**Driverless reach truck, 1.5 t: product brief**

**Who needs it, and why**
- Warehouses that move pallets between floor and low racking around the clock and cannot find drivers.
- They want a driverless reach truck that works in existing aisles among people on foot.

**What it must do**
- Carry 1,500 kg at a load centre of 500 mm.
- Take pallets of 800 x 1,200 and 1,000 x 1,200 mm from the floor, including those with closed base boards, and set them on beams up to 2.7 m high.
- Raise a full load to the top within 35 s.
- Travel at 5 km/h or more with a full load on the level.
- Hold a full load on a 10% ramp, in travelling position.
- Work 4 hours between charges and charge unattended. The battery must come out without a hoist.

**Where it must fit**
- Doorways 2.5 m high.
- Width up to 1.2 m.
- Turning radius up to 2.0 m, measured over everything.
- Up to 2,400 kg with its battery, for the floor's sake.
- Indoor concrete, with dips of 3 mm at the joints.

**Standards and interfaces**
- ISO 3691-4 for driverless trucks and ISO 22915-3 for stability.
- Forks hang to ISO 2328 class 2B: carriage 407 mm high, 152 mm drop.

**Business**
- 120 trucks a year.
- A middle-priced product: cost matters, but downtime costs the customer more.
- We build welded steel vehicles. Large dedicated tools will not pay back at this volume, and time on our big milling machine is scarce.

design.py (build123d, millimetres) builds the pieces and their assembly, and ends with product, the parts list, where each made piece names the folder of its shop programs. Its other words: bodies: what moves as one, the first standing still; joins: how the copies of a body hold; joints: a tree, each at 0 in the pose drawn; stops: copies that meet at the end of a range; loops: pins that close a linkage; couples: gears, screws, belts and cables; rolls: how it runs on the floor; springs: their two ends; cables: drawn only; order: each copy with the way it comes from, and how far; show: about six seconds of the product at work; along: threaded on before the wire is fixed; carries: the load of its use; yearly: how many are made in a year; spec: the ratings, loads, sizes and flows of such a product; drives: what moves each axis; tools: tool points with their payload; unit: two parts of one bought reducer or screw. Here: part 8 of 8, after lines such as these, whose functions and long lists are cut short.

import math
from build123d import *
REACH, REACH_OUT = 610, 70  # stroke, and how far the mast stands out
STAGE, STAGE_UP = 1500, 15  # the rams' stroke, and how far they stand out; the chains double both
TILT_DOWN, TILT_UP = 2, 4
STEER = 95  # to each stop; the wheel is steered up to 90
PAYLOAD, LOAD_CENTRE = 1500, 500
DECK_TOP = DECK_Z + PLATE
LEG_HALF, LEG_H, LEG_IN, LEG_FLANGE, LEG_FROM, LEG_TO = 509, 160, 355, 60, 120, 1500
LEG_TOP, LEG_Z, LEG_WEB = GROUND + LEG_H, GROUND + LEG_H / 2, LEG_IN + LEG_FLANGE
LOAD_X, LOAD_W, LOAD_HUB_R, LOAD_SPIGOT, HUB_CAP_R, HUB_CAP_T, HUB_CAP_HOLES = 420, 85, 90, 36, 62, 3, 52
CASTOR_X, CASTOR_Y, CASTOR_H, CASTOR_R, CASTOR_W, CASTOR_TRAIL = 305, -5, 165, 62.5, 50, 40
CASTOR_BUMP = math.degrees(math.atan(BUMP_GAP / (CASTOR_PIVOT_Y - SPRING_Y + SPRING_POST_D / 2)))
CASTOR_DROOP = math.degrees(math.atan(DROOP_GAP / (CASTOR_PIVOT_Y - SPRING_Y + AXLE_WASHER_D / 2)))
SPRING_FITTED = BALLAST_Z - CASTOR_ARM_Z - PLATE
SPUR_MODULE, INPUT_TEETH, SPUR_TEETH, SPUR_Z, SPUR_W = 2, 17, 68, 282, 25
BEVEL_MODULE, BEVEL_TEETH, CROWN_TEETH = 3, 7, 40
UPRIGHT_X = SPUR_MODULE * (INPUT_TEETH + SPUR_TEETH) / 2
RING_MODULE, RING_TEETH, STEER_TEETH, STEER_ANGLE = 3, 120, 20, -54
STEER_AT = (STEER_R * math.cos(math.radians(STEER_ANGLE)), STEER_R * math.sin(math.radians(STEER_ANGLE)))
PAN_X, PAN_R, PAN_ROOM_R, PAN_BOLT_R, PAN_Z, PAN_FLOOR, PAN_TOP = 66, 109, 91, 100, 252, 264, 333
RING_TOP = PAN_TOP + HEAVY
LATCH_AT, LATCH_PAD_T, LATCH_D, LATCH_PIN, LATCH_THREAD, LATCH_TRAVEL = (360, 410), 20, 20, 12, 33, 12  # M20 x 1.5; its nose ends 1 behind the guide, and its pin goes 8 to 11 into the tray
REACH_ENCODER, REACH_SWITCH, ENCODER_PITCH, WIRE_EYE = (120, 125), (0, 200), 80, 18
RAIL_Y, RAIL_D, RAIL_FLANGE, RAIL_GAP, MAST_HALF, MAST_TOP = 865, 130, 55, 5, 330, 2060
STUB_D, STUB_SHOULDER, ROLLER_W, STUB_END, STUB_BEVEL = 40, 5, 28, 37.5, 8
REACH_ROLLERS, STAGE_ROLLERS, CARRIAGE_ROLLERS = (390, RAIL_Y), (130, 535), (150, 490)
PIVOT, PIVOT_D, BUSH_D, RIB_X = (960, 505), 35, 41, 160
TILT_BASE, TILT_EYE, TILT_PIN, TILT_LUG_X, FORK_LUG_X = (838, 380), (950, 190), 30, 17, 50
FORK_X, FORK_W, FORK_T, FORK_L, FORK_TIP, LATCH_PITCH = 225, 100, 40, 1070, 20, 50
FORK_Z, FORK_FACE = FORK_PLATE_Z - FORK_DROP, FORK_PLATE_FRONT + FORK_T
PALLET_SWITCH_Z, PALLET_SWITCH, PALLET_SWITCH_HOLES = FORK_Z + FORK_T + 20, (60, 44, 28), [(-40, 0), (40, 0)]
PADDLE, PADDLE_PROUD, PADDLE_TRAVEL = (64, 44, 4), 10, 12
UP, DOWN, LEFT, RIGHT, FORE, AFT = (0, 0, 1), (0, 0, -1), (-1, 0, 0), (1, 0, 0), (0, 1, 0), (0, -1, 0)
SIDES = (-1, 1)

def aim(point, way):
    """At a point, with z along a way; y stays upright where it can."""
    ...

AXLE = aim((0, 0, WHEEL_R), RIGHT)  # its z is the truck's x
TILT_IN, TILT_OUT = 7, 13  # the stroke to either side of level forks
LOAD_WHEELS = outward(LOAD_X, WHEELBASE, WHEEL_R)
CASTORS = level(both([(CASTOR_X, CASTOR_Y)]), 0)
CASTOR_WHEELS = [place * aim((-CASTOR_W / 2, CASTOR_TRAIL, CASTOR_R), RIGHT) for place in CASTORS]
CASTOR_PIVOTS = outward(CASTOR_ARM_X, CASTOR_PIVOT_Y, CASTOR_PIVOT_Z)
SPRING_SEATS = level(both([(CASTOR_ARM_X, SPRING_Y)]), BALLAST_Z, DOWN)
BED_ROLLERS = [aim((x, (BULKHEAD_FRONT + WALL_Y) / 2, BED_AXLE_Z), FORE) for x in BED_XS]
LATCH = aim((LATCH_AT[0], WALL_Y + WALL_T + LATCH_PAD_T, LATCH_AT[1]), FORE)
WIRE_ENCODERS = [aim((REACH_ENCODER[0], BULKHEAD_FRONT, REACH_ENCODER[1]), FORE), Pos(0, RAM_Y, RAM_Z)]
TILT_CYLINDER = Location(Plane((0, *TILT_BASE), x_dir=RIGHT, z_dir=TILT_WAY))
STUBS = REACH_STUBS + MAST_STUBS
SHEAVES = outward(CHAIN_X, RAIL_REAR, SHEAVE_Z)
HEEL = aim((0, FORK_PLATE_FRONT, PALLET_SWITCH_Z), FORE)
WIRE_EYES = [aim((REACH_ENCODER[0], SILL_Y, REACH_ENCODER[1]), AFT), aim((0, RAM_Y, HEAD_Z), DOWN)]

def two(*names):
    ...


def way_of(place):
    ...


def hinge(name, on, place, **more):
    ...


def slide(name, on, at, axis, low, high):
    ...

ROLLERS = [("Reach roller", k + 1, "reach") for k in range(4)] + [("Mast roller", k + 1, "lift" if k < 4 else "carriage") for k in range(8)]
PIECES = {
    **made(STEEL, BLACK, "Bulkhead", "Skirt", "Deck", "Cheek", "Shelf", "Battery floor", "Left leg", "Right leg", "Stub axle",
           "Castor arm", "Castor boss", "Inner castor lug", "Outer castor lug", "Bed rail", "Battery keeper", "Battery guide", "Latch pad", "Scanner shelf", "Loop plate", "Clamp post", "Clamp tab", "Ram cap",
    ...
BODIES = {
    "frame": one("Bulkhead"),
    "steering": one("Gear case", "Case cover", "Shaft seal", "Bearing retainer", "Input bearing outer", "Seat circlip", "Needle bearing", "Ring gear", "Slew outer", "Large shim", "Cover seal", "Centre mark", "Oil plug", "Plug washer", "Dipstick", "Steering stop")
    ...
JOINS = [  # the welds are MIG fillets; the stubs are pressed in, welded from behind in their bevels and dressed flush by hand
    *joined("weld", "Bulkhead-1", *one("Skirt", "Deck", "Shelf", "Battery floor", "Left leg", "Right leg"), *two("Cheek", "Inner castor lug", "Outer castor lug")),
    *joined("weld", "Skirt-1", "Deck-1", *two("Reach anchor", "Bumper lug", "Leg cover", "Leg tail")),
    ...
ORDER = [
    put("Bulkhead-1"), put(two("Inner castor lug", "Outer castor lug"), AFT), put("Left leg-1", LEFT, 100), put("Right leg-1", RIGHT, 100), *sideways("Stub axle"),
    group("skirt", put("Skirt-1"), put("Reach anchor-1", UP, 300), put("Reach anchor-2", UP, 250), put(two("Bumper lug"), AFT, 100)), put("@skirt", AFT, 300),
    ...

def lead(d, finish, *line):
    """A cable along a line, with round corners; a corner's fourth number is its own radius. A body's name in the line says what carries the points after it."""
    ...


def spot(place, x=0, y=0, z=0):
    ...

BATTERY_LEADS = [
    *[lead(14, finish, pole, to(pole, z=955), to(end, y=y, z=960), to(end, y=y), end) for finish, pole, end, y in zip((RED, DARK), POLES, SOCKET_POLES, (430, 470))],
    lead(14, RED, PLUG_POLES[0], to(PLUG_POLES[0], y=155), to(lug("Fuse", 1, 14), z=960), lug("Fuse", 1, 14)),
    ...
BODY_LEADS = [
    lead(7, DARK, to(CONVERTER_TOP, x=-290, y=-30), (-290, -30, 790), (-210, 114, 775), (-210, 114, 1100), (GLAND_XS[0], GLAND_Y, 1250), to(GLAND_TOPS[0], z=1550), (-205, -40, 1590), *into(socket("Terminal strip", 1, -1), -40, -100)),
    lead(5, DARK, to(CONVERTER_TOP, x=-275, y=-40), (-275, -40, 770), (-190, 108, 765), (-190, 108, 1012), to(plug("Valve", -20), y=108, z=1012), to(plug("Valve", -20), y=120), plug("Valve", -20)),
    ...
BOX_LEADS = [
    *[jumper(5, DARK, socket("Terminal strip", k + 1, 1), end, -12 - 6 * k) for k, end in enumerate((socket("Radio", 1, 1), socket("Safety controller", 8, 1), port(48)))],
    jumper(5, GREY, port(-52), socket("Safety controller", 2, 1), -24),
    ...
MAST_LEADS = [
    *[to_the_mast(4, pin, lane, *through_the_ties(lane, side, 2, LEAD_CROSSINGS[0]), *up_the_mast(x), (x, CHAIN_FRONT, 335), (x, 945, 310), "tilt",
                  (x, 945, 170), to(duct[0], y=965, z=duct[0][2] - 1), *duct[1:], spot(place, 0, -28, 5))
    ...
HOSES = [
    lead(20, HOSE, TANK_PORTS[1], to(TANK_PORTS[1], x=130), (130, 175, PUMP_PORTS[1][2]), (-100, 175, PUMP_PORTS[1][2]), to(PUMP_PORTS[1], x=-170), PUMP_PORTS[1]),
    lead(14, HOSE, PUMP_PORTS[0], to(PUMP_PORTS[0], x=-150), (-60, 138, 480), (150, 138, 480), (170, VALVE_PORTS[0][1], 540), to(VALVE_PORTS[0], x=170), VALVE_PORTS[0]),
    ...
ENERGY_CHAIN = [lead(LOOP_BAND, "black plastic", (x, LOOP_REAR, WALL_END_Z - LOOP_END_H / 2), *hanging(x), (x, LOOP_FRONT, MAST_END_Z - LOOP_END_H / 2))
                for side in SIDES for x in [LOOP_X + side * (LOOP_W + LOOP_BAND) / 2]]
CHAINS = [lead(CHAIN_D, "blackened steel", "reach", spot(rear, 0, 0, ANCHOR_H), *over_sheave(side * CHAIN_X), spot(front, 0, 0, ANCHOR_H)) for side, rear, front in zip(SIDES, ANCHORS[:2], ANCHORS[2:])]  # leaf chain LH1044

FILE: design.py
DRAW_WIRES = [lead(1, "stainless steel", spot(WIRE_ENCODERS[0], 0, 0, 82), "reach", spot(WIRE_EYES[0], 0, 0, WIRE_EYE)),
              lead(1, "stainless steel", "reach", spot(WIRE_ENCODERS[1], 0, 0, 82), "lift", spot(WIRE_EYES[1], 0, 0, WIRE_EYE))]
CABLES = CHAINS + HOSES + ENERGY_CHAIN + BATTERY_LEADS + BODY_LEADS + MAST_LEADS + BOX_LEADS + DRAW_WIRES


product = {
    "name": "Driverless reach truck",
    "yearly": 120,
    "pieces": PIECES,
    "bodies": BODIES,
    "joins": JOINS,
    "joints": [
        hinge("steering", "frame", Pos(0, 0, DECK_TOP), range=[-STEER, STEER]),
        hinge("steering pinion", "frame", Pos(*STEER_AT, RING_TOP)),
        hinge("traction", "steering", AXLE),
        hinge("bevel shaft", "steering", Pos(UPRIGHT_X, 0, PAN_FLOOR)),
        hinge("rotor", "steering", Pos(0, 0, RING_TOP)),
        *[hinge(f"castor arm {n}", "frame", aim(place.position, LEFT), range=[-CASTOR_DROOP, CASTOR_BUMP], holds_by="load") for n, place in enumerate(CASTOR_PIVOTS, 1)],
        *[hinge(f"castor {n}", f"castor arm {n}", place * Pos(0, 0, CASTOR_H)) for n, place in enumerate(CASTORS, 1)],
        *[hinge(f"castor wheel {n}", f"castor {n}", place * Pos(0, 0, CASTOR_W / 2)) for n, place in enumerate(CASTOR_WHEELS, 1)],
        *[hinge(f"load wheel {n}", "frame", place * Pos(0, 0, LOAD_W / 2)) for n, place in enumerate(LOAD_WHEELS, 1)],
        *[hinge(f"bed roller {n}", "frame", place) for n, place in enumerate(BED_ROLLERS, 1)],
        slide("battery latch", "frame", spot(LATCH), FORE, 0, LATCH_TRAVEL),
        slide("reach", "frame", (0, sum(REACH_ROLLERS) / 2, LEG_Z), FORE, -REACH_OUT, REACH - REACH_OUT),
        slide("lift", "reach", (0, RAIL_Y, sum(STAGE_ROLLERS) / 2), UP, -STAGE_UP, STAGE - STAGE_UP),
        slide("carriage", "lift", (0, RAIL_Y, sum(CARRIAGE_ROLLERS) / 2), UP, -STAGE_UP, STAGE - STAGE_UP),
        hinge("tilt", "carriage", aim((0, *PIVOT), RIGHT), range=[-TILT_DOWN, TILT_UP]),
        hinge("tilt barrel", "carriage", aim((0, *TILT_BASE), RIGHT), range=[-8, 8]),
        slide("pallet paddle", "tilt", spot(HEEL, z=PALLET_SWITCH[2]), AFT, 0, PADDLE_TRAVEL),
        slide("tilt rod", "tilt barrel", (0, *TILT_EYE), way_of(TILT_CYLINDER), -TILT_IN, TILT_OUT),
        *[hinge(f"sheave {n}", "lift", place) for n, place in enumerate(SHEAVES, 1)],
        *[hinge(f"{name.lower()} {n}", body, place * Pos(0, 0, STUB_SHOULDER + ROLLER_W / 2)) for (name, n, body), place in zip(ROLLERS, STUBS)],
    ],
    "stops": [
        *[{"joint": "steering", "at": side * STEER, "between": ["Steering stop-1", f"Steering stop-{n}"]} for n, side in enumerate(SIDES, 2)],
        {"joint": "reach", "at": -REACH_OUT, "between": ["Reach rod-1", "Reach barrel-1"]}, {"joint": "reach", "at": REACH - REACH_OUT, "between": ["Reach rod-1", "Reach barrel-1"]},
        {"joint": "lift", "at": -STAGE_UP, "between": ["Ram rod-1", "Ram barrel-1"]}, {"joint": "lift", "at": STAGE - STAGE_UP, "between": ["Ram rod-1", "Ram barrel-1"]},
        *[{"joint": f"castor arm {n}", "at": at, "between": [f"Castor arm-{n}", other]} for n in (1, 2) for at, other in ((CASTOR_BUMP, f"Spring post-{n}"), (-CASTOR_DROOP, f"Axle washer-{n + 2}"))],
    ],
    "springs": [{"copy": f"Castor spring-{n}", "from": ["frame", spot(seat)], "to": [f"castor arm {n}", spot(seat, z=SPRING_FITTED)]} for n, seat in enumerate(SPRING_SEATS, 1)],
    "loops": [{"between": ["tilt rod", "tilt"], "at": (0, *TILT_EYE), "axis": RIGHT}],
    "couples": [
        {"follows": "steering pinion", "drive": "steering", "ratio": -RING_TEETH / STEER_TEETH, "between": ["Steering pinion-1", "Ring gear-1"]},
        {"follows": "bevel shaft", "drive": "traction", "ratio": CROWN_TEETH / BEVEL_TEETH, "between": ["Bevel pinion-1", "Crown wheel-1"], "unit": True},
        {"follows": "rotor", "drive": "bevel shaft", "ratio": -SPUR_TEETH / INPUT_TEETH, "between": ["Input pinion-1", "Spur gear-1"]},
        {"follows": "carriage", "drive": "lift", "ratio": 1, "cable": True},
    ],
    "rolls": {"along": FORE, "driven_by": "traction",
              "wheels": [["traction", "Drive tyre-1"], *[[f"load wheel {n}", f"Load tyre-{n}"] for n in (1, 2)], *[[f"castor wheel {n}", f"Castor wheel-{n}"] for n in (1, 2)]]},
    "drives": [
        {"joint": "traction", "by": ["Traction motor-1", "Traction rotor-1"], "rated": 105, "peak": 320, "speed": 830, "brake": True, "with": "steering"},  # 4.9 N m through 22.9:1, less losses; the brake holds the laden truck on 12%
        {"joint": "steering", "by": ["Steering motor-1", "Steering output-1"], "rated": 250, "peak": 500, "speed": 60},  # 1.27 N m through 240:1, less losses
        {"joint": "reach", "by": ["Reach barrel-1", "Reach rod-1"], "rated": 10000, "peak": 13000, "speed": 80, "brake": True},  # pulling at 140 and 180 bar; its brake is the shut valve
        {"joint": "lift", "by": ["Ram barrel-1", "Ram rod-1"], "rated": 44000, "peak": 57000, "speed": 50, "brake": True},  # both rams at 140 and 180 bar, listed as one; their brake is a check valve
        {"joint": "tilt", "by": ["Tilt barrel-1", "Tilt rod-1"], "rated": 11000, "peak": 15000, "speed": 2, "brake": True},  # 70 kN on an arm of 168; its brake is a counterbalance valve
    ],
    "tools": [{"on": "Fork-1", "at": (0, FORK_FACE + LOAD_CENTRE, FORK_Z + FORK_T), "payload_kg": PAYLOAD}],
    "carries": [{"on": two("Fork"), "newtons": round(PAYLOAD * 9.81)}],
    "cables": CABLES,
    "order": ORDER,
    "show": [
        {"move": {"steering": 50}, "seconds": 0.6}, {"move": {"steering": 0}, "seconds": 0.5}, {"move": {"traction": -300}, "seconds": 1}, {"move": {"reach": REACH - REACH_OUT}, "seconds": 1},
        {"move": {"lift": 100, "tilt": TILT_UP}, "seconds": 0.6}, {"move": {"reach": -REACH_OUT}, "seconds": 0.9}, {"move": {"lift": 1200}, "seconds": 1.4},
        {"move": {"reach": REACH - REACH_OUT, "tilt": 0}, "seconds": 1}, {"move": {"lift": 0, "reach": 0, "traction": 0}, "seconds": 1.4},
    ],
    "spec": {"grams": 1955000, "volts": 24, "size": [2 * LEG_HALF, None, None]},
}
